**Product and users**
- A battery-operated toy robot that walks, for children who play on the floor at home.
- We supply it to a large toy brand and renegotiate every year. Tools and bought items must be able to move between sub-suppliers without a redesign.
- 100,000 a year.

**What it does**
- Walks forward on a hard, flat floor at 40 mm/s or more and swings its arms.
- Lights up at the eyes and chest, and makes sounds.
- Looks like an armoured fighter with something held in each hand.
- A child can turn the head at least 25° each way, and pose each arm from 40° back to 50° forward. Poses hold.

**Size and mass**
- Fits a window box: at most 260 mm tall and 200 mm wide.
- At most 400 g with cells.

**Power**
- 3 V from two replaceable AA cells (IEC LR6, each at most 14.5 mm across and 50.5 mm long).
- About 2 W while walking.
- One on/off control.

**Rough play**
- Holding a leg while the toy runs must damage nothing.
- 30 N on each foot, both pushed the same way.
- 0.34 N m of twist on head, arms and hands (EN 71-1).
- 20 N upward on a toe.
- 20 N outward pull on the edge of the battery cover.

**Safety**
- The battery cover opens only with a tool, and its fasteners stay with it.
- Fingers can't get between a moving leg and its foot.

**Open**
- Processes, materials and suppliers are the designer's choice.

**Design reasoning**

**1. What the brief asks of the legs**

Three loads size the drive.
- Walking: the floor can resist little more than the toy's weight, about 3.4 N at 344 g.
- One leg held: the drive must give way.
- Both feet pushed the same way with 30 N: the legs work against each other through the drive, which slips only until their torques balance. So the parts must bear this load.

**2. Shuffle, don't step**

A robot that lifts its feet must first move its weight over the standing foot. With feet 60 mm apart, the flat of each sole starts 7.6 mm from the middle, so the body would have to rock that far at every step. That needs another motion and topples easily.

Instead both feet stay down. Each rolls on two 12 mm wheels that turn forward only. The foot that is pushed back locks, and the other rolls ahead. A pawl drops into a 16-tooth ratchet by its own weight, so no spring is needed.

**3. One motor, with the legs tied half a turn apart**

A motor for each leg would need sensing to keep the legs opposed, and could draw 2 × 1.5 A at the start. One 130-size motor turns one crankshaft. Its 4 mm hexagon ends set two cranks half a turn apart.

- Each crank pin has a 4 mm throw and runs in a slotted lever, 22 mm above the hip. The leg swings asin(4/22) = 10.5° each way.
- With 70 mm from hip to ankle, the toy advances 4 × 70 × 4/22 = 51 mm a turn.
- At 72 rpm that is 61 mm/s. The ratchet can lose π × 12/16 = 2.4 mm per half turn, which leaves about 55 mm/s before slip.
- A second 70 mm link, 12 mm ahead of the lever, keeps the sole level.
- A 40 mm link from each crank rocks a 22 mm arm lever, so the arms swing about as far.

**4. Gearing that fits in front of the cells**

7,000 rpm down to 72 needs 97:1. Three equal stages would need 46-tooth wheels, 24 mm across at module 0.5. Four stages (10:30 three times, then 10:36) give 97.2:1 with three wheels of under 16 mm, and leave depth for the battery bay behind.

- Torque: 1 mN m × 97.2 × 0.62 = 0.06 N m at the crank.
- At the foot, at the worst lever ratio: 0.06/0.004 × 18/70 = 3.9 N, more than the toy weighs.

**5. A clutch for the held leg, strength for the pushed feet**

The output gear is loose on the shaft. A spring presses its face teeth into a hub with 7.5 N, and with 9 N as a tooth jumps. It slips at an estimated 0.08 N m greased and 0.10 dry, before the motor stalls. Hub collar and clip are both on the shaft, so the spring's thrust stays within it.

For the pushed feet, 30 N × 70/22 = 95 N reaches a crank pin that is level with the shaft, and 30 × 70/18 = 117 N the lower of two upright pins. At the root of the 5.2 mm step, 3.75 mm from the lever's middle, that is 26 and 32 MPa. Acetal yields at about 60 MPa, but the step's root is drawn sharp. It needs a fillet, with a wider crank disc, since the step now ends 0.1 mm from its edge, and a chamfer in the arm link's bore to clear it. The notch stress must be worked out. Acetal also runs well in the ABS gearbox.

A 20 N push under the toe puts 20 × 44/12 = 73 N into the parallel link. Its tee section buckles at about π² × 2,300 × 28.4/70² = 130 N.

**6. Poses that hold and stops that bear a twist**

Detents would hold only at set angles. Greased O-rings hold arms and head by friction, at an estimated 0.06 and 0.07 N m. Beyond the range, solid lugs take the twist: 340/9.5 = 36 N on the neck's lug.

Each hand has a tang of 2 × 18 mm in the wrist. A twist of 0.34 N m stresses it to 3.2 × 340/(18 × 2²) = 15 MPa.

**7. Cells at the back, fingers kept out**

Two cells side by side take 30.2 mm of a torso 69 mm wide. They shift the balance back by 46 × 22/344 = 3 mm, well within the heel wheels. The door hooks under the rim at the top, and two captive screws hold it below. A dome on each foot rises into the leg's cuff and closes the gap at the ankle.

**8. Processes at 100,000 a year**

- Shells, trim, gearbox, leg levers and parallel links: injection-moulded ABS, with shell walls of 1.2 to 1.5 mm. Outer walls have about 1.5° of draft, ribs and bosses 0.6°. Limbs, head and torso split into halves with a stepped lip, so most moulds need no side cores.
- Visor, chest lens and muzzle: moulded polystyrene, clear for the two that are lit.
- Gears, clutch hub, cranks, arm links, rockers, friction caps, wheels and pawls: moulded acetal; the motor pinion is nylon. Treads: moulded TPE.
- Shafts and pins: cold-headed steel. Contacts: stamped and nickel-plated. Springs: coiled spring steel. Circuit board: FR4.
- Soles, levers, links, cranks and wheels are the same on both sides, which saves tools.

**9. Bought parts and wiring**

Motor, fuse, slide switch, 27 mm speaker, 3 mm LEDs, O-rings, clips and connectors are common sizes. Apart from the two door screws, all 32 tapping screws are of two sizes.

Motor, head and back are wired on the bench. They end in plugs of 2, 3 and 4 poles, so none fits another's socket. The current passes a 0.75 A resettable fuse, then the switch. The fuse is soldered to the cells' plus contact: on the board it would leave the lead from switch to board unprotected, and if that chafed through, the cells could short and burn a child. It stands 1.2 mm clear of the battery bay, since it runs hot when it trips. The head's two leads pass through the hollow neck with slack for its turn.

**10. Assembly**

1. Bond lenses and trim to the shells. Close the helmet round its lamp and ears, then bond on the crest.
2. Press the hub on the crankshaft; add gear, spring and clip.
3. Lay motor, gears and shaft into the gearbox case and screw on the cover.
4. Press on the cranks and hang the arm links on them.
5. Drop wheels and pawls into the soles, pin levers and links, and screw on the foot uppers. The uppers close the notches over the axles.
6. Fit the legs with hip pin and link pins, and close the leg shells. Add the arms.
7. Fit the board in the chest, and contacts, switch and speaker in the back. Solder the fuse to the plus contact's tag. Bring drive and chest together, push in the plugs, lay in the head and screw on the back. Close the shoulder plates and bond their vents to the front halves.
8. Fit cells and door, and test walking, light and sound.

For service, shoulder plates, torso and legs open from behind, and the feet from below. The helmet stays closed, since its crest is bonded across the seam.

**11. Check against the brief**

- Yearly volume: met by moulding, heading and stamping. The 400,000 wheels, as many as of any moulding, take one cavity 3,300 hours at 30 s a shot.
- Moving tools and bought items: met for the common bought sizes; the waisted door screws may have to be made to order, so they need a full drawing that any screw maker can follow. For the tools it isn't shown: standard mould bases and machine fittings are still to be specified.
- Height: met, 230 mm. Width: met, 176 mm over the forearms.
- Mass: estimated at 300 to 344 g, under 400 g; to be weighed.
- Speed: up to 55 mm/s before slip; to be tested on real floors.
- One control: met. Light and sound: lamps, speaker and leads are in place; the board's circuit is still to be laid out and tested.
- Look: met, with armour on shoulders and knees, a blaster in one hand and a block on the other.
- Two AA cells: met; the bay takes them up to 14.5 × 50.5 mm.
- Power: 0.65 A × 3 V = 1.95 W; to be tested.
- Poses: ranges met, head 30° each way, arms 45° back and 60° forward. Holding is to be tested.
- Held leg: the clutch slips; to be tested greased and dry.
- 30 N on both feet: at most 32 MPa in the crank pins, without the notch at their root; open until that has its fillet, and then the whole leg is to be tested.
- Twist: 15 MPa in the wrists by calculation; the stops of head and arms, and the bonds, are to be tested.
- Toe: 73 N in the link, which buckles at 130 N; its pins and the foot are to be tested.
- Door edge: about 28 MPa at a tab's root; to be tested.
- Tool-only cover with captive screws: met as drawn, with cross-slotted heads and a 2.3 mm thread behind a washer bored 1.7 mm; the washer's grip is to be tested.
- Fingers at the ankle: covered by the dome; to be tested with a probe.

Trade-offs I accept:
- The clutch's slip torque depends on its grease.
- The pawls work only with the toy upright.

One hazard stays open. The lead from switch to board passes a crank at about 4 mm, and the motor's black lead passes a rocker at about 2 mm. Nothing in the model holds them there. The gearbox case or the torso's back needs clips for them before release, and their routes must be checked at assembly.

design.py (build123d, millimetres) builds the pieces and their assembly, and ends with product, the parts list, where each made piece names the folder of its shop programs. Its other words: bodies: what moves as one, the first standing still; joins: how the copies of a body hold; joints: a tree, each at 0 in the pose drawn; holds_by: the pair that keeps a setting, or hand, or load; stops: copies that meet at the end of a range; loops: pins that close a linkage; couples: gears, screws, belts and cables; followers: pushed along until they touch; rolls: how it runs on the floor; cables: drawn only; order: each copy with the way it comes from, and how far; show: about six seconds of the product at work; along: threaded on before the wire is fixed; yearly: how many are made in a year; spec: the ratings, loads, sizes and flows of such a product; turn: leaves its place by turning; drives: what moves each axis. Part 1 of 3:

FILE: design.py
"""Battery walking toy robot. It faces -y; +x is its own left. One motor swings both legs and both arms."""

from bisect import bisect
from functools import cache
from itertools import accumulate
from math import acos, atan2, cos, degrees, hypot, pi, radians, sin, sqrt, tan

from build123d import *


# ---------------------------------------------------------------- sizes

# Mouldings
WALL, LIMB_WALL, CASE_WALL = 1.3, 1.2, 1.5
LIP = 0.7  # the stepped lip in a seam is half the wall thick
DRAFT = 1.5  # degrees, on outer walls
CORE_DRAFT = 0.6  # degrees, on ribs, bosses and bores
FIT = 0.1  # play round a trim or lens
GAP = 0.2  # end play of running parts
RUN = 0.25  # play of a moulded pin in a moulded bore
PRESS = 0.03  # interference of a pin in its hole; its knurl bites deeper
FRONT, BACK = 1, -1  # the two sides of an upright seam
LEFT, RIGHT = 1, -1
OUTER, INNER = 1, -1  # the two sides of an arm's seam

# Tapping screws, 2.3 x 8 and 2 x 5, and their bosses
SCREW_D, SCREW_L, PILOT_D, BOSS_D = 2.3, 8, 1.85, 4.8
SMALL_SCREW_D, SMALL_SCREW_L, SMALL_PILOT_D, SMALL_BOSS_D = 2, 5, 1.6, 4.2
SCREW_HOLE_D, WELL_D, WELL_OUTSIDE_D = 2.5, 4.9, 7.2
SPIGOT, WELL_FLOOR = 0.8, 1.5
SCREW_SEAT = SPIGOT + WELL_FLOOR  # from the seam to the screw's head

# Axes
HIP_Z, LEG_LENGTH = 94, 70
CRANK_RISE, THROW = 22, 4  # swing each leg 10.5 degrees either way
ANKLE_Z, CRANK_Z = HIP_Z - LEG_LENGTH, HIP_Z + CRANK_RISE
LINK_Y = -12  # the parallel link runs ahead of the lever
SHOULDER_Z, ARM_X, FOOT_X, HEAD_Z = 162, 71, 30, 204.5
ROCKER_LENGTH, ARM_LINK_LENGTH = 22, 40  # swing each arm 10.5 degrees either way
ARM_RAISED = {LEFT: -12, RIGHT: 12}  # degrees forward, as the toy stands
ARM_POSE = (-45, 60)  # degrees forward, by hand
NECK_TURN = 30

# Head, about the helmet's centre
HELMET_R = 21.3
NECK_R, NECK_FLANGE_R, NECK_LUG_R, NECK_LUG_W = 7.5, 10.3, 13, 7
JAW = [(17.6, -12), (16.5, -13.7), (16.6, -15.8, 1), (14.8, -17), (14.7, -19.2, 1), (11.5, -21, 2)]
CHIN_Z, FLANGE_TOP_Z, FLANGE_BOTTOM_Z = -21.4, -23.3, -25.4
NECK_RING_CORD, NECK_RING_SQUEEZED = 1.5, 1.3  # 26 N round the rim: greased, the head turns at 0.07 N m
NECK_HOLE_R, NECK_RING_Z = NECK_R + NECK_RING_SQUEEZED, (CHIN_Z + FLANGE_TOP_Z) / 2
FACE_R, FACE_Y = 30, 8  # the sphere of visor and frame
VISOR = [(-14.2, -8.6, 3.5), (14.2, -8.6, 3.5), (15, 10.4, 2), (-15, 10.4, 2)]
VISOR_FRAME, VISOR_FLANGE = 2.6, 0.9
EAR_R, EAR_FLANGE_R, EAR_X = 10.5, 11.3, (15, 16.1, 19.6, 26.3)  # flange, its seat, rim, crown
CREST_W, CREST_R, CREST_L, PEG_D = 11.6, 25.5, 31, 4
HELMET_SCREW = (0, -14)
HEAD_LED_Y, HEAD_LED_Z = 3, 1
WIRE_SLEEVE_D, WIRE_SLEEVE_Y, WIRE_SLEEVE_Z = 2.6, 1.6, (-26.5, -21)  # grips the lamp's leads in the neck

# Torso: height, half width, depth in front, depth behind, fullness
TORSO = [(80.4, 15.6, 17, 21, .9), (81.2, 17.7, 19, 23.2, .92), (83.5, 19.4, 20.6, 25, .97), (95, 23.2, 22.5, 26, 1), (108, 27.6, 23, 26, .96),
         (114, 29, 22.6, 26, .9), (122, 30, 24, 26.5, .88), (132, 31.5, 25.2, 27, .88), (141, 32.6, 26.2, 27.5, .9), (150, 34.2, 28, 27.8, .93),
         (158, 34.5, 29, 27.8, .95), (166, 34.4, 28, 27, .94), (174, 33.8, 24.8, 25, .9), (179.5, 32.5, 20, 21.5, .86), (182, 30.3, 16, 17.5, .84), (183, 27.5, 12.5, 14, .82)]
TORSO_TOP = TORSO[-1][0]
HUMP_X, HUMP_Z, HUMP = 21.5, 173.7, [(0, -19), (7.5, -16.5, 2), (10.8, -9, 12), (11.6, 0, 40), (10.8, 9, 12), (7.5, 16.5, 2), (0, 19)]
LONG_WINDOW = [(4.6, 155.4, .6), (29.2, 155.4, .8), (30.5, 163.5, .6), (9.3, 163.8, 2)]
SMALL_WINDOW = [(14, 169.7, .8), (26.4, 169.7, .8), (26.4, 176.4, .8), (14, 176.4, .8)]
LENS_CARRIER = [(-27, 153.8, 2), (27, 153.8, 2), (27.6, 175, 2), (-27.6, 175, 2)]
CHEST_OVAL = [(10.5, 142.8, 2.4), (23.5, 142.8, 2.4), (23.5, 147.8, 2.4), (10.5, 147.8, 2.4)]
BREASTBONE = [(-5.6, 123.5, 1), (5.6, 123.5, 1), (5.6, 131, 2), (8.2, 136, 2), (8.2, 152, 1), (-8.2, 152, 1), (-8.2, 136, 2), (-5.6, 131, 2)]
BELLY_BADGE = [(-3.5, 126, 1), (3.5, 126, 1), (6.3, 137, 1), (4.5, 141.5, 1), (-4.5, 141.5, 1), (-6.3, 137, 1)]
BUCKLE = [(-8, 113.5, 1), (8, 113.5, 1), (8, 121.5, 1), (-8, 121.5, 1)]
PELVIS_PLATE = [(-8.5, 84.5, 1.5), (8.5, 84.5, 1.5), (9.5, 104, 4), (14, 111, 1), (-14, 111, 1), (-9.5, 104, 4)]
BELT_Z, PELVIS_LINE_Z, PELVIS_LINE_W, PELVIS_SLOT = (114.4, 119.4), (99, 102, 105), 13, (11.3, 91)
BUTTON, BUTTON_D, BUTTON_DIMPLE_D = (17, 100.8), 11.5, 4.6
RELIEF, GROOVE_W, GROOVE_DEPTH = 1, 1.2, 0.35
BUCKLE_LINE_Z, CHEST_LINE_X, CHEST_LINE_Z = 118.3, (9.6, 28), 151.6
BELLY_PANEL = [(6.8, 123.6, 1), (20, 122.6, 8), (37, 121.5), (37, 140), (29.5, 139.5, 2), (26.5, 134, 2), (22.5, 133.3, 1), (20.5, 137.4, 2), (13.5, 137.2, 2), (11, 133.3, 1), (7, 130.5, 2)]
BELLY_PEGS, TRIM_PEG_D, TRIM = [(11.5, 127.5), (23, 126.6)], 2.4, 1.2
TORSO_SCREWS = [(24, 179.5), (26.5, 133), (14.9, 84.7)]  # each side
LEVER_WINDOW, LINK_WINDOW, WINDOW_X = (9.6, 87.5, 107.5), (16.8, 87.5, 98.8), 18.2  # depth, from, to
TRUNNION_R, TRUNNION_FLANGE_R, TRUNNION_X = 7, 9, (32.9, 36.4, 38.1)
PLATE_KEY_Z = 175.5  # the peg that keeps a shoulder plate upright
CHEST_LED, CHEST_LED_Y, LED_HOLE_D = (19.5, 159.7), -19.5, 3.1

# Battery bay for two IEC LR6 (AA) cells, and the rest of the back
CELL_D, CELL_L, CELL_X, CELL_Y = 14.3, 50.3, 7.45, 22.1
BAY_W, BAY_Z, BAY_FLOOR_Y = 30.2, (121, 177.2), 14.8
PACK_W, PACK_Z, DOOR_Y, PACK_Y = 38.2, (109.5, 182), 29.6, 31
DOOR_W, DOOR_Z, DOOR_TAB_X, DOOR_TAB_W, DOOR_TAB_L = 34, (111.8, 178.3), 13.3, 3, 1.7
RIM_NOTCH_L, RIM_NOTCH_X = 6, 17.8  # takes the stub of the door's gate
DOOR_RIB_X, DOOR_RIB_T, DOOR_RIB_H, DOOR_RIB_Z = 14.3, 1.2, 3.5, (121.6, 174.5)  # beside and between the cells
DOOR_SCREW, DOOR_BOSS_D, DOOR_WASHER_D, DOOR_WASHER_T = (13.6, 115.8), 5.4, 4.4, 0.5  # each side
DOOR_SCREW_L, DOOR_THREAD_L, DOOR_NECK_D = 12, 4.8, 1.6  # captive: the neck slides 5.3 in its washer, and the thread is free after 4.8
DOOR_PILOT_Y = PACK_Y - DOOR_SCREW_L + DOOR_THREAD_L
CONTACT_T, CONTACT_W, CONTACT_H, TAG_W, TAG_L = 0.5, 8, 14.4, 3.2, 5
CONTACT_BUTTON_D, CONTACT_BUTTON_H = 3.2, 0.6  # reaches the shortest plus pip, 1 mm, past the guides
FUSE_W, FUSE_L, FUSE_T, FUSE_PITCH, FUSE_LEAD = 7, 11.4, 3.1, 5.1, 0.5
FUSE_X, FUSE_AHEAD = 2, 1  # beside the plus contact's tag, and clear of the bay, since it runs hot when it trips
CELL_SPRING_D, CELL_SPRING_WIRE, CELL_SPRING_FREE = 5.6, 0.5, 8.5
CELL_SPRING_L = BAY_Z[1] - BAY_Z[0] - 2 * CONTACT_T - CONTACT_BUTTON_H - CELL_L
SWITCH_AT, SWITCH_Y, SWITCH_PITCH, SWITCH_TRAVEL, KNOB_W = (0, 116.2), 23.6, 15, 3, 3
SPEAKER_D, SPEAKER_Z, SPEAKER_Y = 27, 97.5, 21.5
BOARD_W, BOARD_H, BOARD_T, BOARD_R, BOARD_Y, BOARD_Z = 34, 19, 1, 1, -16.5, 167.5
BOARD_HOLE_X, BOARD_HOLE_D = 11.3, 2.2
LAMP_PADS = {RIGHT: ((15, -5), (15, -7.5)), LEFT: ((-15, -5), (-15, -7.5))}  # plus, minus
SOCKETS, SOCKET_Y = {"Motor": (11.5, 2), "Back": (2, 4), "Head": (-8.5, 3)}, 6.75  # place and poles; no plug fits another's socket
POLE_PITCH, SOCKET_SIDES, SOCKET_H, PLUG_H = 2, (-2.8, 1.7), 6, 8  # JST PH
WIRE_D = 0.8  # 28 AWG

# Shoulder plate
PLATE = [(34.9, 144.6, 1.5), (52, 143.2, 2), (55.5, 159, 30), (62, 177, 40), (68.8, 191.6, 1), (55.3, 191.6, 1), (51.5, 182.2, .6), (43, 188.2, 8), (34.9, 182.6, 2)]
PLATE_CROWN, PLATE_CROWN_R = (48, 42, 168), 60
SHOULDER_BOSS, SHOULDER_BOSS_D = (42.5, 173), 10.8
STUDS, STUD_D = [(55.6, 176.6), (51.4, 165.2), (46.6, 152.8)], 3.8
STUD_CARRIER = [(44.4, 150.6, 2), (49, 150.2, 2), (53.3, 164, 3), (58.6, 178.6, 2), (38, 179.4, 3), (37.2, 166.5, 2), (44.4, 163, 2)]
PLATE_SCREWS = [(41.6, 150.7), (62.6, 187.4)]
VENT_X, VENT_TOP_Z, VENT_DEPTH, VENT_PEG_X = (35.4, 54.4), (185.8, 191), 17, 46

# Arm, about the shoulder axis: along the arm, back edge, front edge, depth outside, depth inside, fullness
UPPER_ARM, ELBOW_R, WRIST = 24, 16, 32
FOREARM_DROP = UPPER_ARM + ELBOW_R
WRIST_S = UPPER_ARM + ELBOW_R * pi / 2 + WRIST - ELBOW_R
ARM_TOP = [(-13.4, -2.2, 2.2, .8, .8, .56), (-12.2, -5.7, 5.7, 2.4, 2.6, .56), (-9.2, -9.8, 9.8, 5.6, 5, .56), (-4, -12.8, 12.8, 9.8, 8, .58), (2, -13.5, 13.5, 13, 10.5, .6),
           (12, -13.6, 13.6, 15.2, 14.5, .62), (21, -12.6, 12.2, 14.6, 12, .62), (29, -12.6, 10.8, 13.6, 9, .62), (37, -14.2, 10.8, 14, 9.5, .62)]
FOREARM = {LEFT: [(46, -14.5, 12, 15.6, 12.5, .64), (55, -15, 13, 15.4, 16.5, .68), (62.5, -14.2, 13, 12.6, 18, .72), (WRIST_S, -13.2, 12.3, 10.6, 17, .74)],
           RIGHT: [(46, -13.5, 12, 16.2, 9.5, .64), (55, -13.8, 13.5, 18, 9.5, .68), (62.5, -13.2, 13.2, 17.6, 9, .72), (WRIST_S, -12, 12, 16.2, 7.6, .74)]}
BARREL_R, BARREL_X = 12, 52  # the arm's root in the shoulder plate
ARM_LUG_R, ARM_LUG_W = 14.8, 3.4  # its stop, under the armpit
GILL_Z, GILL_W, GILL_L = (5, -1, -7, -13), 2.3, 18
ARM_SCREWS = [(0, -21), (-25, -FOREARM_DROP)]
TAB_T, TAB_W = 2, 18  # a hand's tang: 15 MPa under a child's twist

# Hands and weapon, about the wrist: distance forward, x from, x to, z from, z to, fullness
FIST = {LEFT: [(0, -16.8, 10.6, -14, 12.2, .76), (7, -16.5, 9, -13.7, 11.7, .8), (13, -16.2, 5.8, -13.3, 10.8, .84), (17, -15.7, 2.4, -12.7, 9.7, .88), (18.6, -14.6, 0, -11.6, 8.4, .88)],
        RIGHT: [(0, -4.6, 14.2, -12, 9.6, .82), (7, -4.3, 13.9, -11.8, 9.3, .84), (13, -4, 13.2, -11.5, 8.9, .86), (17, -3.6, 12, -11, 8.4, .88), (18.6, -2.6, 10.8, -10.1, 7.5, .88)]}
HAND_ROLL = {LEFT: 0, RIGHT: 12}  # degrees, the palm down
FINGER_GAP, FINGER_RISE = 1, 2
POD = [(-21.5, -13, 2), (-3, -13, 2), (-3, 7.5, 2), (-21.5, 7.5, 2)]
POD_X, POD_PEG, POD_PEG_D = (-4.8, -19), (-11, -1.5), 7
POD_PEG_L = 7.6  # through the fist's wall and the web behind it
WEAPON_X, GRIP_Y, GRIP_T = -10.5, (-2.5, -13.5), 4.4
SHELF_Z, SHELF_T, SHELF_ROOT_R, TENON_Y, TENON_L = 0, 1.2, 0.4, (-4, -12), 2  # the grip stands on a shelf in the fist
GUN_Z, GUN_R, GUN_Y = 18.2, 5.3, (10, -20)
SIGHT_Z, SIGHT_R, SIGHT_Y = 25.4, 6, (13, -5)
MUZZLE_R, MUZZLE_L = 4.8, 14

# Leg: height, inner edge, outer edge, depth in front, depth behind, fullness
LEG = [(29, 12.3, 44, 17.8, 16.6, .74), (42, 10.4, 45.3, 18.6, 18.5, .72), (52, 9.6, 46, 19, 20, .72), (62, 10.2, 46, 19.3, 20, .72), (72, 12, 44.8, 19.3, 18.5, .72), (80, 13.5, 42.4, 19, 17.3, .74),
       (88, 15, 40, 18.8, 16.3, .76), (96, 17, 38.9, 18.3, 15.3, .76), (102, 19.5, 38.3, 15.3, 12.5, .72), (106.5, 23, 37, 9.5, 8, .66), (108.7, 27.5, 34.5, 3, 3, .6)]
GROIN, GROIN_ANGLE, GROIN_OPEN_Z = (19.9, 80.5), 18.6, 79  # the leg's flat inner side follows the pelvis
CUFF_Z, CUFF_ANGLES = 32.4, (23, 1.5)  # the lower edge rises to the front and to the back
HIP_CAP_R, HIP_CAP_X, CALF_Z, CALF_R, CALF_X = 9, 43, 60, 12.5, 47.6
KNEE, KNEE_W, KNEE_H = (30.9, 69), 23.4, 32.6
KNEE_CROWN = [(9, 1), (15, .99), (19, .95), (21.4, .82), (22.9, .56), (23.5, .25)]  # forward, share of the outline
KNEE_RIB_PITCH, KNEE_PEG_PITCH, KNEE_LAND = 5.5, 11, 15
SHIN_LINE_X, SHIN_LINE_Z = 17.3, (36, 64)
LEG_SCREWS, LEG_RIB_Z, SHIN_RIB_X = [(36, 75), (35.5, 49)], (52, 70), 28.7

# Foot, about the point under the ankle: height, x from, x to, toe, heel, fullness, slope down to the heel
SOLE_Z, SEAM_Z = 1.5, 11
FOOT = [(SEAM_Z, -25.4, 25.4, -45, 33, .8, 0), (16, -25.1, 25.1, -44.2, 32.6, .8, .05), (21, -24, 24, -41.5, 31.3, .8, .11), (25.5, -22, 22, -36.5, 29, .8, .16),
        (29, -19.5, 19.5, -29, 25.5, .8, .2), (31.4, -16.4, 16.4, -20, 20, .8, .22)]
SOLE = [(SOLE_Z, -22.4, 22.4, -42, 31.6, .8), (4, -24, 24, -43.6, 32.4, .8), (7.5, -24.7, 24.7, -44.3, 32.7, .8), (SEAM_Z, -25, 25, -44.6, 32.8, .8)]
ANKLE_DOME = [(29.5, -15.9, 12.3, -19.8, 17, .68, .22), (35, -15.7, 12, -16.8, 15.3, .67, .22), (38.6, -15, 11.2, -13.5, 12.7, .67, .22)]  # keeps fingers from under the cuff
ANKLE_SLOT = [(-8.6, -18, 1), (-2, -18, 1), (-2, -7.4, 1), (4.3, -7.4, 1), (4.3, 7.4, 1), (-8.6, 7.4, 1)]
TOE_HALF = [(11.3, 11.6, .4), (11.3, 13.8, .6), (8, 14.8, .6), (8, 16.9, .6), (14.7, 17.3, .6), (14.7, 19.5, .6), (7.6, 20.1, .6), (7.6, 22.4, .6), (11.2, 23.4, .5), (11.2, 25.4, .5), (2, 25.4, .5), (1.3, 27.4, .6)]
TOE_PEG, INSTEP_X, FOOT_SCREW = (4, 17), 10.5, (17.3, -6)
FOOT_DIMPLE, FOOT_DIMPLE_D, FLANK_Y, FLANK_TOP, FLANK_RISE = (-14.3, -33), 3.6, (-28, -10), 21, 0.6

# Wheels and pawls
WHEEL_D, TOE_Y, HEEL_Y, TREAD_W, RIM_D, TREAD_STRETCH = 12, -27, 24.5, 9, 8, 0.4
RATCHET_TEETH, RATCHET_R, RATCHET_ROOT, RATCHET_FACE = 16, 4.3, 3.5, 80  # the last: where the caught tooth stands, degrees
PAWL_PIVOT, PAWL_T, PAWL_LIFT, PAWL_TAIL = (-8.5, 3), 2.4, 12, 6.2
CHEEK_X, CHEEK_T, PIN_D, PIN_BORE = 7.7, 2.4, 2, 2.15
NOTCH = PIN_D + 0.3  # for an axle or a pawl
GATE_RELIEF_R, GATE_RELIEF_DEPTH = 3.2, 0.6  # in the cheek beside a ratchet, so that the wheel's gate stub runs free

# Gearbox
MODULE, PINION_TEETH, WHEEL_TEETH, OUTPUT_TEETH, SHIFT, WHEEL_ADDENDUM = 0.5, 10, 30, 36, 0.35, 1.05
TRAIN_ANGLES = (134, 37, 143, 90)  # from each shaft to the one that drives it, starting at the crank
GEAR_W, PINION_W, GEAR_STEP, FIRST_WHEEL_X, OUTPUT_X, OUTPUT_W = 2.5, 4.5, 3.3, 14, 0.9, 3
CASE_X, CASE_SEAM_X, COVER_X = -5.5, 5, 16
CASE = [(-16.5, 89, 4), (4.5, 89, 4), (11.7, 98.5, 5), (11.7, 148, 8), (6, 158, 4), (6, 168, 5.5), (-6, 168, 5.5), (-6, 157, 2), (-21.3, 157, 6), (-21.3, 137, 10), (-18.8, 114, 20)]
CASE_SCREWS = [(-10.5, 104), (7, 141.5), (7, 101.5)]
MOUNT_Z, MOUNT_D, MOUNT_X = 104.5, 4.4, 18
MOTOR_D, MOTOR_FLAT, MOTOR_L, MOTOR_X, MOTOR_SHAFT_L = 20, 15, 25, 4.6, 9.5  # 130-size can
MOTOR_TAG, PINION_BORE = (3.6, 6), 1.95
SHAFT_D, SHAFT_BORE, SHAFT_AF, SHOULDER_X, SHAFT_X = 5, 5.15, 4, 10.5, 18.3  # its hexagon ends set the cranks half a turn apart
COLLAR_D, COLLAR_X, HUB_SEAT_D = 7.4, (-4.8, -3.4), 5.2
SHAFT_GROOVE_D, SHAFT_GROOVE_X, SHAFT_CLIP_D, SHAFT_CLIP_T = 4, (8.95, 9.7), 9, 0.7  # for a DIN 6799 clip
CLUTCH_R, CLUTCH_TEETH, CLUTCH_RISE, CLUTCH_FLANK = (3.6, 5.6), 6, 0.7, 50
# The spring gives 2.14 N/mm: 7.5 N seated, 9 N as a tooth jumps. The clutch slips at 0.08 N m greased (0.62 A), and at 0.10 dry (0.75 A).
CLUTCH_SPRING_D, CLUTCH_SPRING_WIRE, CLUTCH_SPRING_COILS, CLUTCH_SPRING_FREE = 6.5, 0.6, 3, 8.6
CRANK_D, CRANK_X, ARM_LINK_X, LEVER_X = 13.5, (16.2, 19.7), (19.9, 21.9), (22.2, 24.7)
CRANK_HUB_D, CRANK_STEP_D, BEARING_D = 7.4, 5.2, 10.2
LEVER_W, LEVER_RIB_T, SLOT_W = (12, 13, 6.4), 2.4, 4.25  # the lever at slot, hip and ankle
LINK_W, LINK_T, LINK_RIB_H, LINK_BOSS_D = 5.4, 2, 3.2, 7  # a tee that buckles at 130 N, which is 35 N on the toe
HIP_PIN_D, SLEEVE_D, SLEEVE_X, ROCKER_PIN_D = 4, 7.4, 33.5, 2.95
ARM_LINK_EYE_D, ARM_LINK_HUB_L = 6.2, 2.2  # the hub meets the battery bay before the link can leave the rocker's pin
GEAR_PIN_L, AXLE_L, ANKLE_PIN_L, LINK_PIN_L = 12, 20, 20, 9
LINK_PIN_STEP_D, LINK_PIN_STEP_L = 3, LINK_T + 2 * GAP  # the step is pressed home on the gearbox, and leaves the link its play
ROCKER_D, ROCKER_SPIGOT_D, ROCKER_BORE_X, JOURNAL_D, HUB_L = 9, 4.8, 49.5, 7, 7
RING_CORD, RING_SQUEEZED, CAP_D, CAP_T, CAP_KEY_W = 2, 1.65, 11.4, 1.5, 1.4  # greased, an arm slips on its ring at 0.06 N m

# ---------------------------------------------------------------- worked-out places


def radial(r, angle, about=(0, 0)):
    return about[0] + r * cos(radians(angle)), about[1] + r * sin(radians(angle))


def lean(depth, angle=DRAFT):
    return abs(depth) * tan(radians(angle))


def gear_train():
    """(y, z, angle of a tooth) of crank, third, second and first gear, and motor."""
    shafts = [(0, CRANK_Z, 90)]
    for way, teeth in zip(TRAIN_ANGLES, (OUTPUT_TEETH, WHEEL_TEETH, WHEEL_TEETH, WHEEL_TEETH)):
        y, z, phase = shafts[-1]
        centres = MODULE * (teeth + PINION_TEETH) / 2  # the bores' play opens the mesh
        shafts.append((*radial(centres, way, (y, z)), way + 180 - (180 - teeth * (way - phase)) / PINION_TEETH))
    return shafts


CRANK_SHAFT, *GEAR_SHAFTS, MOTOR_SHAFT = gear_train()
GEAR_SHAFTS.reverse()
GEAR_X = [FIRST_WHEEL_X - k * GEAR_STEP for k in range(3)]  # the flat face of each compound gear
GEAR_MID_X = [x - (GEAR_W + PINION_W) / 2 for x in GEAR_X]
MOUNTS = (MOUNT_Z, GEAR_SHAFTS[1][1])


def crank_pin(side):
    return 0, CRANK_Z + side * THROW


def rocker_angle(side):
    """Of the rocker's lever, from +y toward +z."""
    span = SHOULDER_Z - crank_pin(side)[1]
    return degrees(acos((span**2 + ROCKER_LENGTH**2 - ARM_LINK_LENGTH**2) / (2 * span * ROCKER_LENGTH))) - 90


def rocker_pin(side):
    return radial(ROCKER_LENGTH, rocker_angle(side), (0, SHOULDER_Z))


ARM_LUG = sum(ARM_POSE) / 2 - 90  # from +y toward +z; it hangs straight down in the middle of the range

# ---------------------------------------------------------------- shapes and features

AHEAD, ASIDE = Plane.XZ, Plane.YZ  # sketches in (x, z) that rise toward -y, and in (y, z) that rise toward +x


def box_corners(u0, u1, v0, v1, r=0):
    return [(u0, v0, r), (u1, v0, r), (u1, v1, r), (u0, v1, r)]


def centred(u, v, width, height, r=0):
    return box_corners(u - width / 2, u + width / 2, v - height / 2, v + height / 2, r)


def flipped(corners, side=-1):
    return [(side * u, *rest) for u, *rest in corners]


def outline(corners, inset=0):
    """A closed wire through corners (u, v) or (u, v, radius), moved inward by inset."""
    points = [Vector(c[0], c[1]) for c in corners]
    turn = 1 if sum(a.cross(b).Z for a, b in zip(points, points[1:] + points[:1])) > 0 else -1
    ends = []
    for k, point in enumerate(points):
        come, go = (point - points[k - 1]).normalized(), (points[(k + 1) % len(points)] - point).normalized()
        bend = atan2(come.cross(go).Z, come.dot(go))
        point += Vector(0, 0, turn).cross(come + go).normalized() * (inset / cos(bend / 2))
        radius = corners[k][2] if len(corners[k]) > 2 else 0
        if radius:
            radius = max(radius - inset * (1 if bend * turn > 0 else -1), 0.2)
            run = radius * tan(abs(bend) / 2)
            ends.append((point - come * run, point + (go - come).normalized() * radius * (1 / cos(bend / 2) - 1), point + go * run))
        else:
            ends.append((point,))
    edges = []
    for here, after in zip(ends, ends[1:] + ends[:1]):
        edges += [Edge.make_three_point_arc(*here)] if len(here) > 1 else []
        edges.append(Edge.make_line(here[-1], after[0]))
    return Wire(edges)


def tiers(plane, corners, *levels):
    """A block on the plane whose outline is set in at each (height, inset)."""
    return Solid.make_loft([plane.offset(height) * outline(corners, inset) for height, inset in levels], ruled=True)


def drafted(plane, corners, start, end, angle=DRAFT, inset=0):
    """A block from height start to end that narrows by the draft angle, or widens if that is negative."""
    return tiers(plane, corners, (start, inset), (end, inset + lean(end - start, angle)))


def turned(plane, profile, at=(0, 0), inset=0):
    """The profile (radius, height) revolved about the plane's normal through at."""
    half = Plane(plane.from_local_coords(at), x_dir=plane.x_dir, z_dir=-plane.y_dir)
    return Solid.revolve(Face(half * outline(profile, inset)), 360, Axis(half.origin, plane.z_dir))


def post(plane, at, d, start, end, angle=0):
    """A round of diameter d at height start that narrows toward end by the draft angle, or widens if that is negative."""
    return turned(plane, [(0, start), (d / 2, start), (d / 2 - lean(end - start, angle), end), (0, end)], at)


def bore(plane, at, d, mouth, end, lead=0.3):
    """A hole with a lead-in chamfer at its mouth."""
    way = 1 if end > mouth else -1
    return turned(plane, [(0, mouth), (d / 2 + lead, mouth), (d / 2, mouth + way * lead), (d / 2, end), (0, end)], at)


def pilot(plane, at, d, mouth, end):
    """A drafted hole with a lead-in, of diameter d at 3 mm from its mouth."""
    way, r = 1 if end > mouth else -1, d / 2 + lean(3, CORE_DRAFT)
    return turned(plane, [(0, mouth), (r + .2, mouth), (r, mouth + way * .2), (r - lean(end - mouth, CORE_DRAFT), end), (0, end)], at)


def waisted_bore(plane, at, d, start, end, lead=0.2):
    """A long hole of diameter d in its middle, drafted toward both mouths."""
    way, r = 1 if end > start else -1, d / 2 + lean((end - start) / 2, CORE_DRAFT)
    return turned(plane, [(0, start), (r + lead, start), (r, start + way * lead), (d / 2, (start + end) / 2), (r, end - way * lead), (r + lead, end), (0, end)], at)


def ball(r, centre=(0, 0, 0)):
    """A sphere whose seam lies behind, and whose poles lie above and below, what is cut from its front."""
    return Solid.make_sphere(r, Plane(centre, x_dir=(0, 1, 0), z_dir=(0, 0, 1)))


def beyond(plane, way):
    """Everything on one side of the plane."""
    return drafted(plane, box_corners(-300, 300, -300, 300), 0, way * 150, 0)


def join(*shapes):
    add(list(shapes))


def cut(*shapes):
    add(list(shapes), mode=Mode.SUBTRACT)


def keep(shape):
    add(shape, mode=Mode.INTERSECT)


def arch(a, b, rise, fullness, slope=0):
    """Half a section from a to b. Fullness 0.55 is an ellipse and 1 nearly square; slope is the draft at its feet."""
    middle, half = (a + b) / 2, (b - a) / 2
    tuck = half.normalized() * (slope * fullness * rise.length)
    poles = [a, a + rise * fullness + tuck, middle - (half - tuck) * fullness + rise, middle + (half - tuck) * fullness + rise, b + rise * fullness - tuck, b]
    return Edge.make_bspline(poles, [0, 0, 0, 0, .5, .5, 1, 1, 1, 1], 3)


def evened(rows, count):
    """Rows at even steps, on curves that pass through the given ones and never overshoot them."""
    steps = [hypot(b[0] - a[0], max(abs(v - u) for u, v in zip(a[1:], b[1:]))) for a, b in zip(rows, rows[1:])]
    rates = [[(v - u) / h for u, v in zip(a, b)] for a, b, h in zip(rows, rows[1:], steps)]
    slopes = [rates[0], *([2 * p * q / (p + q) if p * q > 0 else 0 for p, q in zip(a, b)] for a, b in zip(rates, rates[1:])), rates[-1]]
    run, out = [0, *accumulate(steps)], []
    for i in range(count):
        s = i * run[-1] / (count - 1)
        k = min(bisect(run, s), len(steps)) - 1
        t, h = (s - run[k]) / steps[k], steps[k]
        out.append([(1 + 2 * t) * (1 - t) ** 2 * a + t * (1 - t) ** 2 * h * p + t * t * (3 - 2 * t) * b + t * t * (t - 1) * h * q for a, b, p, q in zip(rows[k], rows[k + 1], slopes[k], slopes[k + 1])])
    return out


def stations(rows, inward, inset, count, first, last):
    """Even rows from first to last on the surface that lies inset below the given one; inward is the sign of each size."""
    fine = evened(rows, 300)
    places = [row[0] for row in fine]

    def size(s, column):
        k = min(max(bisect(places, s), 1), len(fine) - 1)
        return fine[k - 1][column] + (fine[k][column] - fine[k - 1][column]) * (s - places[k - 1]) / (places[k] - places[k - 1])

    def moved(s, column, sign):
        tries = [sign * size(s + inset * sin(radians(a)), column) + inset * cos(radians(a)) for a in range(-85, 86, 5)]
        return sign * (max(tries) if inset > 0 else min(tries)) if sign else size(s, column)

    spots = [first + (row[0] - places[0]) * (last - first) / (places[-1] - places[0]) for row in evened(rows, count)]
    return [(s, *(moved(s, k + 1, sign) for k, sign in enumerate(inward))) for s in spots]


def half_body(rows, place, inset=0, count=22):
    """One side of a sculpted body, through rows (along, from, to, depth, fullness). It reaches a little past its seam, and its end faces are drafted."""
    sink, wires = 1 + inset / 2, []
    for k, (s, a, b, depth, fullness) in enumerate(stations(rows, (1, -1, -1, 0), inset, count, rows[0][0] + inset, rows[-1][0] - inset)):
        tilt = lean(1) * (1 - 2 * k / (count - 1))
        start, end = place(s - tilt * sink, a, -sink), place(s - tilt * sink, b, -sink)
        rise = place(s + tilt * depth, (a + b) / 2, depth) - (start + end) / 2
        wires.append(Wire([arch(start, end, rise, fullness, lean(1)), Edge.make_line(end, start)]))
    return Solid.make_loft(wires)


def pebble(plane, rows, inset=0, ends=(-1, 1), count=9):
    """A rounded body through contours (height, u from, u to, v from, v to, fullness), which may slope along v. ends: 1 closes that end with a wall, -1 lets the room run out."""
    wires = []
    for height, u0, u1, v0, v1, fullness, slope in stations([(*row, 0)[:7] for row in rows], (1, -1, 1, -1, 0, 0), inset, count, rows[0][0] + ends[0] * inset, rows[-1][0] - ends[1] * inset):
        along = Vector(0, 1, -slope)
        a, b, rise = Vector(u0, 0) + along * (v0 + v1) / 2, Vector(u1, 0) + along * (v0 + v1) / 2, along * (v1 - v0) / 2
        wires.append(plane.offset(height) * Wire([arch(a, b, rise, fullness), arch(b, a, -rise, fullness)]))
    return Solid.make_loft(wires)


def screw_columns(plane, places, way, boss_way):
    """What stands in a half shell's room for each screw: a boss in the half that takes the thread, a well in the other."""
    return [post(plane, at, BOSS_D if way == boss_way else WELL_OUTSIDE_D, -3 * way, 45 * way, -CORE_DRAFT) for at in places]


def web(plane, at, way, first, last):
    """Fills the narrow corner between a boss and the walls that lie from angle first to last."""
    corners = [radial(1.9, first - 90, at), radial(1.9, first - 90, radial(6, first, at)), radial(8, (first + last) / 2, at), radial(1.9, last + 90, radial(6, last, at)), radial(1.9, last + 90, at)]
    return drafted(plane, corners, -3 * way, 30 * way, -CORE_DRAFT)


def seam_band(plane, body, wall, way, boss_way, breaks=()):
    """The lip that stands past the seam on the half with the wells, or its rebate in the half with the bosses. body gives the shell's solid at an inset; the band stops at the breaks."""
    play = 0 if way == boss_way else FIT
    sheet, along = Face.make_rect(600, 600, plane), plane.z_dir * boss_way
    outer, inner = (Compound(sheet.intersect(body(inset)).faces()) for inset in ((wall - FIT) / 2 + play, wall + .5))
    with BuildPart() as band:
        extrude((Pos(along * -.3) * outer.cut(inner)).faces(), amount=.3 + LIP + FIT - play, dir=along)
        for corners in breaks:
            cut(drafted(plane, corners, -2, 2, 0, -3 * play))
    return band.part


def finish_seam(plane, places, way, boss_way, depths=None, band=None):
    """Trims a half shell at its seam, then gives it the rebate, spigots and pilots of the half with the bosses, or the lip and bores of the half with the wells."""
    cut(beyond(plane, -way).cut(band) if band and way != boss_way else beyond(plane, -way))
    if way == boss_way:
        if band:
            cut(band)
        join(*(turned(plane, [(0, 0), (BOSS_D / 2 - .08, 0), (BOSS_D / 2 - .1, -way * (SPIGOT - .3)), (BOSS_D / 2 - .4, -way * SPIGOT), (0, -way * SPIGOT)], at) for at in places))
        cut(*(pilot(plane, at, PILOT_D, -way * SPIGOT, way * depth) for at, depth in zip(places, depths)))
    else:
        profile = [(0, 0), (BOSS_D / 2, 0), (BOSS_D / 2, SPIGOT), (SCREW_HOLE_D / 2, SPIGOT), (SCREW_HOLE_D / 2, SCREW_SEAT), (WELL_D / 2, SCREW_SEAT), (WELL_D / 2 + lean(40, CORE_DRAFT), 40), (0, 40)]
        cut(*(turned(plane, [(r, way * h) for r, h in profile], at) for at in places))


def both_sides(places):
    return [(side * x, z) for x, z in places for side in (LEFT, RIGHT)]


def mirrored(shape):
    with BuildPart() as part:
        add(shape.mirror(ASIDE))
    return part.part


# ---------------------------------------------------------------- head


def helmet_body(inset=0):
    """Dome and jaw, solid, down to the end of the neck."""
    r = HELMET_R - inset
    with BuildPart() as part:
        with BuildSketch(AHEAD):
            with BuildLine():
                if inset:
                    jaw = [radial(r, -34), (15.4 - inset, -16.2 + inset / 2), (11.6 - inset / 2, CHIN_Z + .4 + inset), (NECK_R - inset, CHIN_Z + inset), (NECK_R - inset, FLANGE_BOTTOM_Z - 1), (0, FLANGE_BOTTOM_Z - 1.3)]
                else:
                    jaw = [radial(r, -34), *(p[:2] for p in JAW[1:]), (NECK_R, CHIN_Z), (NECK_R, FLANGE_TOP_Z + .05), (NECK_FLANGE_R - .6, FLANGE_TOP_Z - .05), (NECK_FLANGE_R, FLANGE_TOP_Z - .5), (NECK_FLANGE_R, FLANGE_BOTTOM_Z + .1), (0, FLANGE_BOTTOM_Z - .3)]
                ThreePointArc((0, r), (r, 0), jaw[0])
                Polyline(*jaw, (0, r))
            make_face()
            if not inset:
                for x, z, radius in (p for p in JAW if len(p) > 2):
                    fillet(vertices().sort_by_distance((x, z, 0))[0], radius)
        revolve(axis=Axis.Z)
    return part.part


def face_ball(inset=0):
    return ball(FACE_R - inset, (0, FACE_Y, 0))


def visor_hood(inset=0):
    """The raised frame round the visor."""
    with BuildPart() as part:
        add(drafted(AHEAD, VISOR, 18, 24, 1, inset - VISOR_FRAME).fuse(drafted(AHEAD, VISOR, 18, 4, -1, inset - VISOR_FRAME)))
        keep(face_ball(inset))
    return part.part


def helmet_openings():
    """Holes in the seam for the ears and the crest's peg."""
    return [*(post(ASIDE, (0, 0), 2 * (EAR_R + FIT), side * EAR_X[1], side * 24) for side in (LEFT, RIGHT)), post(Plane.XY, (0, 0), PEG_D + FIT, HELMET_R - 2, HELMET_R + 1)]


def helmet_band(way):
    """Over the crown from ear to ear; screw and neck ring locate the jaw."""
    breaks = [box_corners(-CREST_R, CREST_R, -CREST_R, EAR_FLANGE_R + .5), centred(0, HELMET_R, PEG_D + 1, 8)]
    return seam_band(AHEAD, lambda inset: ball(HELMET_R - inset), WALL, way, FRONT, breaks)


def helmet_half(way):
    spin = Rot(0, 0, 90 * way)
    with BuildPart() as room:
        add(spin * helmet_body(WALL))
        cut(*screw_columns(AHEAD, [HELMET_SCREW], way, FRONT))
        if way == FRONT:
            join(visor_hood(WALL - .2))
        else:  # post for the lamp
            cut(post(AHEAD, (0, HEAD_LED_Z), 6, 1 - HEAD_LED_Y, -25, -CORE_DRAFT))
            cut(drafted(AHEAD, centred(0, FLANGE_TOP_Z, 5.4, 1.4), 1, -NECK_R, -CORE_DRAFT))  # fork for the wire sleeve
    with BuildPart() as part:
        add(spin * helmet_body())
        if way == FRONT:
            join(visor_hood())
            join(drafted(AHEAD, centred(0, FLANGE_BOTTOM_Z + .8, NECK_LUG_W, 1.2), NECK_R, NECK_LUG_R, 0))  # stop lug
        cut(room.part)
        cut(*helmet_openings())
        finish_seam(AHEAD, [HELMET_SCREW], way, FRONT, [14], helmet_band(way))
        if way == FRONT:
            cut(drafted(AHEAD, VISOR, 13, 24, 1))
        else:
            with BuildPart() as ribs:  # they keep the ears in their holes
                join(*(drafted(AHEAD, centred(side * (EAR_X[0] - .7), 0, 1.3, 6), -15, -3, CORE_DRAFT) for side in (LEFT, RIGHT)))
                keep(ball(HELMET_R - WALL / 2))
            join(ribs.part)
            cut(bore(AHEAD, (0, HEAD_LED_Z), 3.9, 1 - HEAD_LED_Y, -HEAD_LED_Y, .2), post(AHEAD, (0, HEAD_LED_Z), 3.3, 0, -18, CORE_DRAFT))
            cut(drafted(AHEAD, centred(0, HEAD_LED_Z, 8, 1.4), 0, -11, CORE_DRAFT))  # way out for the lamp's wires
            cut(drafted(Plane.XY, centred(0, 0, WIRE_SLEEVE_D + .05, 2 * WIRE_SLEEVE_Y + WIRE_SLEEVE_D + .05, WIRE_SLEEVE_D / 2 - .05), *WIRE_SLEEVE_Z, 0))
    return part.part


def make_helmet_front():
    return helmet_half(FRONT)


def make_helmet_back():
    return helmet_half(BACK)


def make_visor():
    with BuildPart() as pane:
        add(drafted(AHEAD, VISOR, 12, 24, 1, FIT))
        keep(face_ball(FIT))
    with BuildPart() as hollow:
        add(drafted(AHEAD, VISOR, 11, 24, 1, 1.4))
        keep(face_ball(WALL + FIT))
    with BuildPart() as part:
        add(drafted(AHEAD, VISOR, 10, 24, 1, -VISOR_FLANGE - FIT))  # flange behind the frame
        keep(face_ball(WALL - .2 + .02))
        join(pane.part)
        cut(face_ball(WALL + 1))
        cut(hollow.part)
    return part.part


def make_ear():
    flange, seat, rim, crown = (x - EAR_X[0] for x in EAR_X)
    with BuildPart() as part:
        with BuildSketch(AHEAD):
            with BuildLine():
                Polyline((EAR_R - WALL - .15, rim - .4), (EAR_R - WALL, flange), (EAR_FLANGE_R, flange), (EAR_FLANGE_R, seat), (EAR_R, seat), (EAR_R - .1, rim))
                TangentArc((0, crown), (EAR_R - .1, rim), tangent=(1, 0))
                Line((0, crown), (0, crown - WALL))
                TangentArc((0, crown - WALL), (EAR_R - WALL - .15, rim - .4), tangent=(1, 0))
            make_face()
        revolve(axis=Axis.Z)
    return part.part


def crest_body(inset=0):
    half, rim = CREST_W / 2 - inset, CREST_R - inset
    with BuildPart() as part:
        add(turned(Plane(origin=(0, 0, 0), x_dir=(0, 0, -1), z_dir=(1, 0, 0)), [(0, -half - .8), (rim - 2.6, -half + .2, 1.9 - inset), (rim + .5, 0, 4.4 - inset), (rim - 2.6, half - .2, 1.9 - inset), (0, half + .8)]))
        keep(drafted(Plane.XY, centred(0, 0, 2 * CREST_W, CREST_L), 10, 30, 2, inset))
    return part.part


def make_crest():
    with BuildPart() as part:
        add(crest_body())
        cut(crest_body(1.4))
        cut(Solid.make_sphere(HELMET_R + .02, Plane(origin=(0, 0, 0), x_dir=(0, 0, -1), z_dir=(1, 0, 0))))
        join(post(Plane.XY, (0, 0), PEG_D, HELMET_R - 2, CREST_R - .8))
        cut(post(Plane.XY, (0, 0), 1.8, HELMET_R - 2, CREST_R - 1.6))
    return part.part


# ---------------------------------------------------------------- torso


@cache
def torso_body(way, inset=0):
    rows = [(z, -half, half, front if way == FRONT else back, fullness) for z, half, front, back, fullness in TORSO]
    return half_body(rows, lambda z, x, depth: Vector(x, -way * depth, z), inset, 34)


def raised(shapes, body, height):
    """Pads that follow the front of the body and stand proud of it."""
    with BuildPart() as part:
        join(*shapes)
        keep(Pos(0, -height, 0) * body)
    return part.part


def pad(corners, inset=0):
    return tiers(AHEAD, corners, (12, inset - .2), (32, inset + .2))


def windows(inset=0):
    return [tiers(AHEAD, flipped(corners, side), (14, inset - .15), (31, inset + .15)) for corners in (LONG_WINDOW, SMALL_WINDOW) for side in (LEFT, RIGHT)]


def torso_openings(way):
    """What passes through the seam: neck, rocker shafts, leg levers and parallel links."""
    mouth = [(NECK_HOLE_R + .7, way), (NECK_HOLE_R - 1, -way * 4.2)]  # flared at the seam, to ride onto the neck's ring
    shapes = [post(Plane.XY, (0, 0), 2 * NECK_HOLE_R, TORSO_TOP - 2, TORSO_TOP + 1), drafted(Plane.XY, mouth + flipped(mouth)[::-1], TORSO_TOP - 2, TORSO_TOP + 1, 0)]
    for side in (LEFT, RIGHT):
        shapes.append(post(ASIDE, (0, SHOULDER_Z), ROCKER_D + .4, side * 32, side * 39))
        for depth, low, high in (LEVER_WINDOW, LINK_WINDOW) if way == FRONT else (LEVER_WINDOW,):
            shapes.append(drafted(ASIDE, [(way * 2, low), (-way * depth, low + lean(depth + 2), 1), (-way * depth, high - lean(depth + 2), 1), (way * 2, high)], side * WINDOW_X, side * 29, 0))
    return shapes


def torso_band(way):
    breaks = [centred(0, TORSO_TOP, 2 * NECK_FLANGE_R + 2, 8), centred(0, SHOULDER_Z, 2 * ARM_X, ROCKER_D + 2), box_corners(-ARM_X, ARM_X, BELT_Z[0] - GROOVE_W, BELT_Z[1] + GROOVE_W)]
    return seam_band(AHEAD, lambda inset: torso_body(FRONT, inset), WALL, way, FRONT, breaks + [centred(*at, 13, 13) for at in both_sides(TORSO_SCREWS)])


def torso_outside(way):
    """The skin with shoulder humps, and the trunnions and keys that carry the shoulder plates."""
    inner, neck, end = TRUNNION_X
    trunnion = [(0, inner), (TRUNNION_R, inner), (TRUNNION_R, neck), (TRUNNION_FLANGE_R, neck + .15), (TRUNNION_FLANGE_R, end - .15), (0, end + .3)]
    with BuildPart() as part:
        add(torso_body(way))
        join(*(turned(Plane(origin=(side * HUMP_X, 0, HUMP_Z), x_dir=(0, 0, -1), z_dir=(0, 1, 0)), HUMP) for side in (LEFT, RIGHT)))
        for side in (LEFT, RIGHT):
            plane = Plane(origin=(0, 0, 0), x_dir=(0, way, 0), z_dir=(side, 0, 0))
            join(turned(plane, trunnion, (0, SHOULDER_Z * way * side)), turned(plane, [(0, 32), (PEG_D / 2, 32), (PEG_D / 2, 36.4), (0, 36.8)], (0, PLATE_KEY_Z * way * side)))
    return part.part


def saddles(way):
    """Ribs that carry the gearbox by its four pegs."""
    return [drafted(AHEAD, centred(side * (COVER_X + 1.1), z, 1.2, 7), -3 * way, 30 * way, -CORE_DRAFT) for side in (LEFT, RIGHT) for z in MOUNTS]


def saddle_seats():
    return [post(ASIDE, (0, z), MOUNT_D + .1, side * COVER_X, side * (COVER_X + 2.1)) for side in (LEFT, RIGHT) for z in MOUNTS]


def belt_grooves(way):
    with BuildPart() as part:
        spans = [(8.6, 40), (-40, -8.6)] if way == FRONT else [(21.5, 40), (-40, -21.5)]
        join(*(drafted(AHEAD, box_corners(a, b, z - GROOVE_W / 2, z + GROOVE_W / 2), -3 * way, 30 * way, -CORE_DRAFT) for z in BELT_Z for a, b in spans))
        if way == FRONT:
            join(*(pad(centred(side * PELVIS_SLOT[0], PELVIS_SLOT[1], 2, 6.5, .7)) for side in (LEFT, RIGHT)))
            join(*(pad(flipped(box_corners(*CHEST_LINE_X, CHEST_LINE_Z - GROOVE_W / 2, CHEST_LINE_Z + GROOVE_W / 2, .3), side), -.1) for side in (LEFT, RIGHT)))
        cut(torso_body(way, GROOVE_DEPTH))
    return part.part


def make_torso_front():
    screws, skin = both_sides(TORSO_SCREWS), torso_body(FRONT)
    lug_x = radial(NECK_LUG_R, 90 - NECK_TURN)[0] + NECK_LUG_W / 2 * cos(radians(NECK_TURN))
    with BuildPart() as room:
        add(torso_body(FRONT, WALL))
        cut(*screw_columns(AHEAD, screws, FRONT, FRONT), *saddles(FRONT))
        cut(web(AHEAD, screws[-2], FRONT, -90, -15), web(AHEAD, screws[-1], FRONT, -165, -90))
        cut(*(post(AHEAD, (side * BOARD_HOLE_X, BOARD_Z), SMALL_BOSS_D, -BOARD_Y, 32, -CORE_DRAFT) for side in (LEFT, RIGHT)))
        cut(*(drafted(AHEAD, box_corners(side * lug_x, side * (lug_x + 2.2), HEAD_Z + FLANGE_BOTTOM_Z - .1, TORSO_TOP), 7, 25, -CORE_DRAFT) for side in (LEFT, RIGHT)))  # neck stops
    with BuildPart() as dimples:
        join(*(post(AHEAD, at, BUTTON_DIMPLE_D, 15, 30, -DRAFT) for at in both_sides([BUTTON])), *(pad(centred(0, z, PELVIS_LINE_W, GROOVE_W, .3), -.1) for z in (*PELVIS_LINE_Z, BUCKLE_LINE_Z)))
        cut(Pos(0, -.3, 0) * skin)
    with BuildPart() as part:
        add(torso_outside(FRONT))
        cut(belt_grooves(FRONT))
        join(raised([pad(flipped(LONG_WINDOW, side), -1.3) for side in (LEFT, RIGHT)], skin, .6))
        join(raised([pad(BREASTBONE), pad(BUCKLE), pad(PELVIS_PLATE), *(pad(flipped(CHEST_OVAL, side)) for side in (LEFT, RIGHT))], skin, RELIEF))
        join(raised([pad(BELLY_BADGE), *(post(AHEAD, at, BUTTON_D + .4, 14, 30, DRAFT) for at in both_sides([BUTTON]))], skin, 2 * RELIEF))
        cut(dimples.part)
        cut(room.part)
        cut(*windows(), *(post(AHEAD, at, TRIM_PEG_D + FIT, 19, 30) for at in both_sides(BELLY_PEGS)))
        cut(*torso_openings(FRONT), *saddle_seats())
        finish_seam(AHEAD, screws, FRONT, FRONT, [13.5, 13.5, 17, 17, 15, 15], torso_band(FRONT))
        cut(*(pilot(AHEAD, (side * BOARD_HOLE_X, BOARD_Z), SMALL_PILOT_D, -BOARD_Y, 25.5) for side in (LEFT, RIGHT)))
    return part.part


def backpack(inset=0):
    """The raised housing of the battery bay."""
    top = PACK_Y - inset * (1 + (PACK_Y - DOOR_Y) / WALL)
    return tiers(AHEAD, box_corners(-PACK_W / 2, PACK_W / 2, *PACK_Z, 3), (-top, inset + (0 if inset else .6)), *([] if inset else [(.6 - top, 0)]), (-9, inset - lean(top - 9, 1)))


def bay(grow=0):
    return drafted(AHEAD, box_corners(-BAY_W / 2, BAY_W / 2, *BAY_Z, .5), grow - BAY_FLOOR_Y, -PACK_Y - 1, -CORE_DRAFT, -grow)


def tab_pockets():
    """Room for the door's tabs under the top rim of the backpack."""
    return [drafted(AHEAD, box_corners(side * DOOR_TAB_X - DOOR_TAB_W / 2 - .3, side * DOOR_TAB_X + DOOR_TAB_W / 2 + .3, DOOR_Z[1] - .3, PACK_Z[1] - WALL - .1), -DOOR_Y, 2 - DOOR_Y, 0) for side in (LEFT, RIGHT)]


def tab_notches():
    return [drafted(AHEAD, box_corners(side * DOOR_TAB_X - DOOR_TAB_W / 2 - .3, side * DOOR_TAB_X + DOOR_TAB_W / 2 + .3, DOOR_Z[1] - 3, DOOR_Z[1] - .3), 1.4 - DOOR_Y, -PACK_Y - 1, 0) for side in (LEFT, RIGHT)]


def door_outline():
    return box_corners(-DOOR_W / 2, DOOR_W / 2, *DOOR_Z, 1.5)

def door_seat():
    """The door lies flush in it, with a rim all round."""
    return drafted(AHEAD, door_outline(), -DOOR_Y, -PACK_Y - 1, 0, -.15)


def rim_notch():
    middle = sum(DOOR_Z) / 2
    return drafted(AHEAD, box_corners(DOOR_W / 2 - 1, RIM_NOTCH_X, middle - RIM_NOTCH_L / 2, middle + RIM_NOTCH_L / 2, .5), -DOOR_Y, -PACK_Y - 1, 0)


def knob_slot(start, end):
    return drafted(AHEAD, centred(*SWITCH_AT, KNOB_W + SWITCH_TRAVEL + 1, KNOB_W + .8), -start, -end, 0)


def door_screw_holes():
    """A seat for the washer, a free hole in which the undone thread hangs, and the pilot."""
    seat, free, floor = DOOR_WASHER_D / 2 + .15, SCREW_D / 2 + .35, DOOR_WASHER_T + FIT - DOOR_Y
    profile = [(0, -DOOR_Y), (seat, -DOOR_Y), (seat, floor), (free + .1, floor), (free, -DOOR_PILOT_Y), (0, -DOOR_PILOT_Y)]
    return [shape for at in both_sides([DOOR_SCREW]) for shape in (turned(AHEAD, profile, at), pilot(AHEAD, at, PILOT_D, -DOOR_PILOT_Y, DOOR_THREAD_L + 1.2 - DOOR_PILOT_Y))]


def make_torso_back():
    screws, switch_x, switch_z = both_sides(TORSO_SCREWS), *SWITCH_AT
    switch_bosses = [(switch_x + side * SWITCH_PITCH / 2, switch_z) for side in (LEFT, RIGHT)]
    with BuildPart() as room:
        add(torso_body(BACK, WALL))
        join(backpack(WALL))
        cut(bay(LIMB_WALL))
        cut(*screw_columns(AHEAD, screws, BACK, FRONT), *saddles(BACK))
        cut(*(post(AHEAD, at, DOOR_BOSS_D, DOOR_THREAD_L + 1 - DOOR_PILOT_Y, -32, -CORE_DRAFT) for at in both_sides([DOOR_SCREW])))
        cut(*(post(AHEAD, at, SMALL_BOSS_D, -SWITCH_Y, -32, -CORE_DRAFT) for at in switch_bosses))
        seat = SPEAKER_D / 2 + .15
        cut(turned(AHEAD, [(seat + .2, 2 - SPEAKER_Y), (seat + 1.1, 2 - SPEAKER_Y), (seat + 1.3, -30), (seat - 1.2, -30), (seat - 1, -SPEAKER_Y), (seat, -SPEAKER_Y)], (0, SPEAKER_Z)))
    with BuildPart() as cell_room:
        add(bay())
        for z in (BAY_Z[0] + 15, BAY_Z[1] - 15):  # cradles
            with BuildPart() as cradle:
                add(drafted(AHEAD, centred(0, z, BAY_W + 2, 1.2), 1 - BAY_FLOOR_Y, 1.5 - CELL_Y, CORE_DRAFT))
                cut(*(post(Plane.XY, (side * CELL_X, CELL_Y), CELL_D + .2, z - 1, z + 1) for side in (LEFT, RIGHT)))
            cut(cradle.part)
        for end, way, edges in ((BAY_Z[0], 1, [CELL_X + CONTACT_W / 2]), (BAY_Z[1], -1, [CELL_X + CONTACT_W / 2, CONTACT_W / 2 - CELL_X])):  # guides of the contacts
            for side in (LEFT, RIGHT):
                for edge in edges:
                    far = BAY_W / 2 + 1 if edge > 0 else 1
                    guide = [(edge + FIT, -1), (far, -1), (far, CONTACT_T + 1.2), (edge - .9, CONTACT_T + 1.2), (edge - .9, CONTACT_T + FIT), (edge + FIT, CONTACT_T + FIT)]
                    cut(drafted(AHEAD, [(side * x, end + way * z) for x, z in guide], 1 - BAY_FLOOR_Y, -CELL_Y, CORE_DRAFT))
    with BuildPart() as part:
        add(torso_outside(BACK))
        cut(belt_grooves(BACK))
        join(backpack())
        cut(room.part)
        cut(cell_room.part)
        cut(door_seat(), rim_notch(), *tab_pockets(), *tab_notches())
        cut(*(drafted(AHEAD, centred(side * CELL_X, BAY_Z[1] - .6, TAG_W + .6, 1.2), 2 - BAY_FLOOR_Y, -BAY_FLOOR_Y - .1, 0) for side in (LEFT, RIGHT)))
        cut(knob_slot(DOOR_Y - 2, PACK_Y))
        grille = [(0, SPEAKER_Z), *(radial(r, 360 * k / count, (0, SPEAKER_Z)) for r, count in ((4.2, 6), (8.4, 12)) for k in range(count))]
        cut(*(post(AHEAD, at, 1.6, -22, -28) for at in grille))
        cut(*torso_openings(BACK), *saddle_seats())
        finish_seam(AHEAD, screws, BACK, FRONT, band=torso_band(BACK))
        cut(*door_screw_holes(), *(pilot(AHEAD, at, SMALL_PILOT_D, -SWITCH_Y, .7 - DOOR_Y) for at in switch_bosses))
    return part.part


def make_battery_door():
    """It swings on two tabs under the backpack's top rim, and a captive screw holds each lower corner."""
    with BuildPart() as part:
        add(drafted(AHEAD, door_outline(), -DOOR_Y, -PACK_Y, 0))
        for side in (LEFT, RIGHT):
            tab = [(DOOR_Y, DOOR_Z[1] - 1.6), (DOOR_Y - 1.2, DOOR_Z[1] - 1.6), (DOOR_Y - 1.2, DOOR_Z[1] + DOOR_TAB_L), (DOOR_Y - .35, DOOR_Z[1] + DOOR_TAB_L), (DOOR_Y - .05, DOOR_Z[1] + .6), (DOOR_Y - .05, DOOR_Z[1]), (DOOR_Y, DOOR_Z[1])]
            join(drafted(ASIDE, tab, side * DOOR_TAB_X - DOOR_TAB_W / 2, side * DOOR_TAB_X + DOOR_TAB_W / 2, 0))
        join(*(drafted(AHEAD, box_corners(x - DOOR_RIB_T / 2, x + DOOR_RIB_T / 2, *DOOR_RIB_Z), -DOOR_Y, DOOR_RIB_H - DOOR_Y, CORE_DRAFT) for x in (-DOOR_RIB_X, 0, DOOR_RIB_X)))
        cut(knob_slot(DOOR_Y, PACK_Y), *(bore(AHEAD, at, SCREW_HOLE_D, -PACK_Y, -DOOR_Y, .15) for at in both_sides([DOOR_SCREW])))
    return part.part


def make_chest_lens():
    skin, room = torso_body(FRONT), torso_body(FRONT, WALL)
    with BuildPart() as part:
        add(raised([pad(LENS_CARRIER)], room, -.02))  # carrier
        join(raised(windows(FIT), skin, .3))
        cut(Pos(0, 1.3, 0) * room)
        for at in both_sides([CHEST_LED]):  # lamp sockets
            join(post(AHEAD, at, LED_HOLE_D + 2.2, -CHEST_LED_Y, 27, -CORE_DRAFT))
            cut(pilot(AHEAD, at, LED_HOLE_D, -CHEST_LED_Y, 25.6))
        cut(*(post(AHEAD, (side * BOARD_HOLE_X, BOARD_Z), SMALL_BOSS_D + .5, 20, 30) for side in (LEFT, RIGHT)))
    return part.part


@cache
def make_left_belly_panel():
    with BuildPart() as part:
        add(tiers(AHEAD, BELLY_PANEL, (1, -.3), (30, .2)))
        keep(torso_body(FRONT, -TRIM))
        cut(torso_body(FRONT, -.05))
        with BuildPart() as pegs:
            join(*(post(AHEAD, at, TRIM_PEG_D, 14, 30) for at in BELLY_PEGS))
            keep(torso_body(FRONT, -TRIM / 2))
            cut(Pos(0, 2, 0) * torso_body(FRONT))
        join(pegs.part)
    return part.part


def make_right_belly_panel():
    return mirrored(make_left_belly_panel())


# ---------------------------------------------------------------- shoulder plates


def plate_crown(way, inset=0):
    x, y, z = PLATE_CROWN
    return Solid.make_sphere(PLATE_CROWN_R - inset, Plane((x, way * y, z), x_dir=(0, way, 0), z_dir=(0, 0, 1)))


def plate_body(way, inset=0):
    with BuildPart() as part:
        add(tiers(AHEAD, PLATE, (-way * (1 + inset), inset - lean(1 + inset)), (way * 20, inset + lean(20))))
        keep(plate_crown(way, inset))
    return part.part


def lug_slot():
    """The arc in which the arm's lug runs; its ends are the stops."""
    (first, last), r, centre = (ARM_LUG - end for end in ARM_POSE), ARM_LUG_R + .5, (0, SHOULDER_Z)
    ends = [[radial(ARM_LUG_W / 2, angle + turn, radial(reach, angle, centre)) for reach in (BARREL_R - 1, r - .1)] for angle, turn in ((first, 90), (last, -90))]
    (near_first, far_first), (near_last, far_last) = ends
    edges = [Edge.make_line(near_first, far_first), Edge.make_three_point_arc(far_first, radial(r, (first + last) / 2, centre), far_last), Edge.make_line(far_last, near_last), Edge.make_line(near_last, near_first)]
    return Solid.extrude(ASIDE.offset(BARREL_X - 1.5) * Face(Wire(edges)), (7, 0, 0))
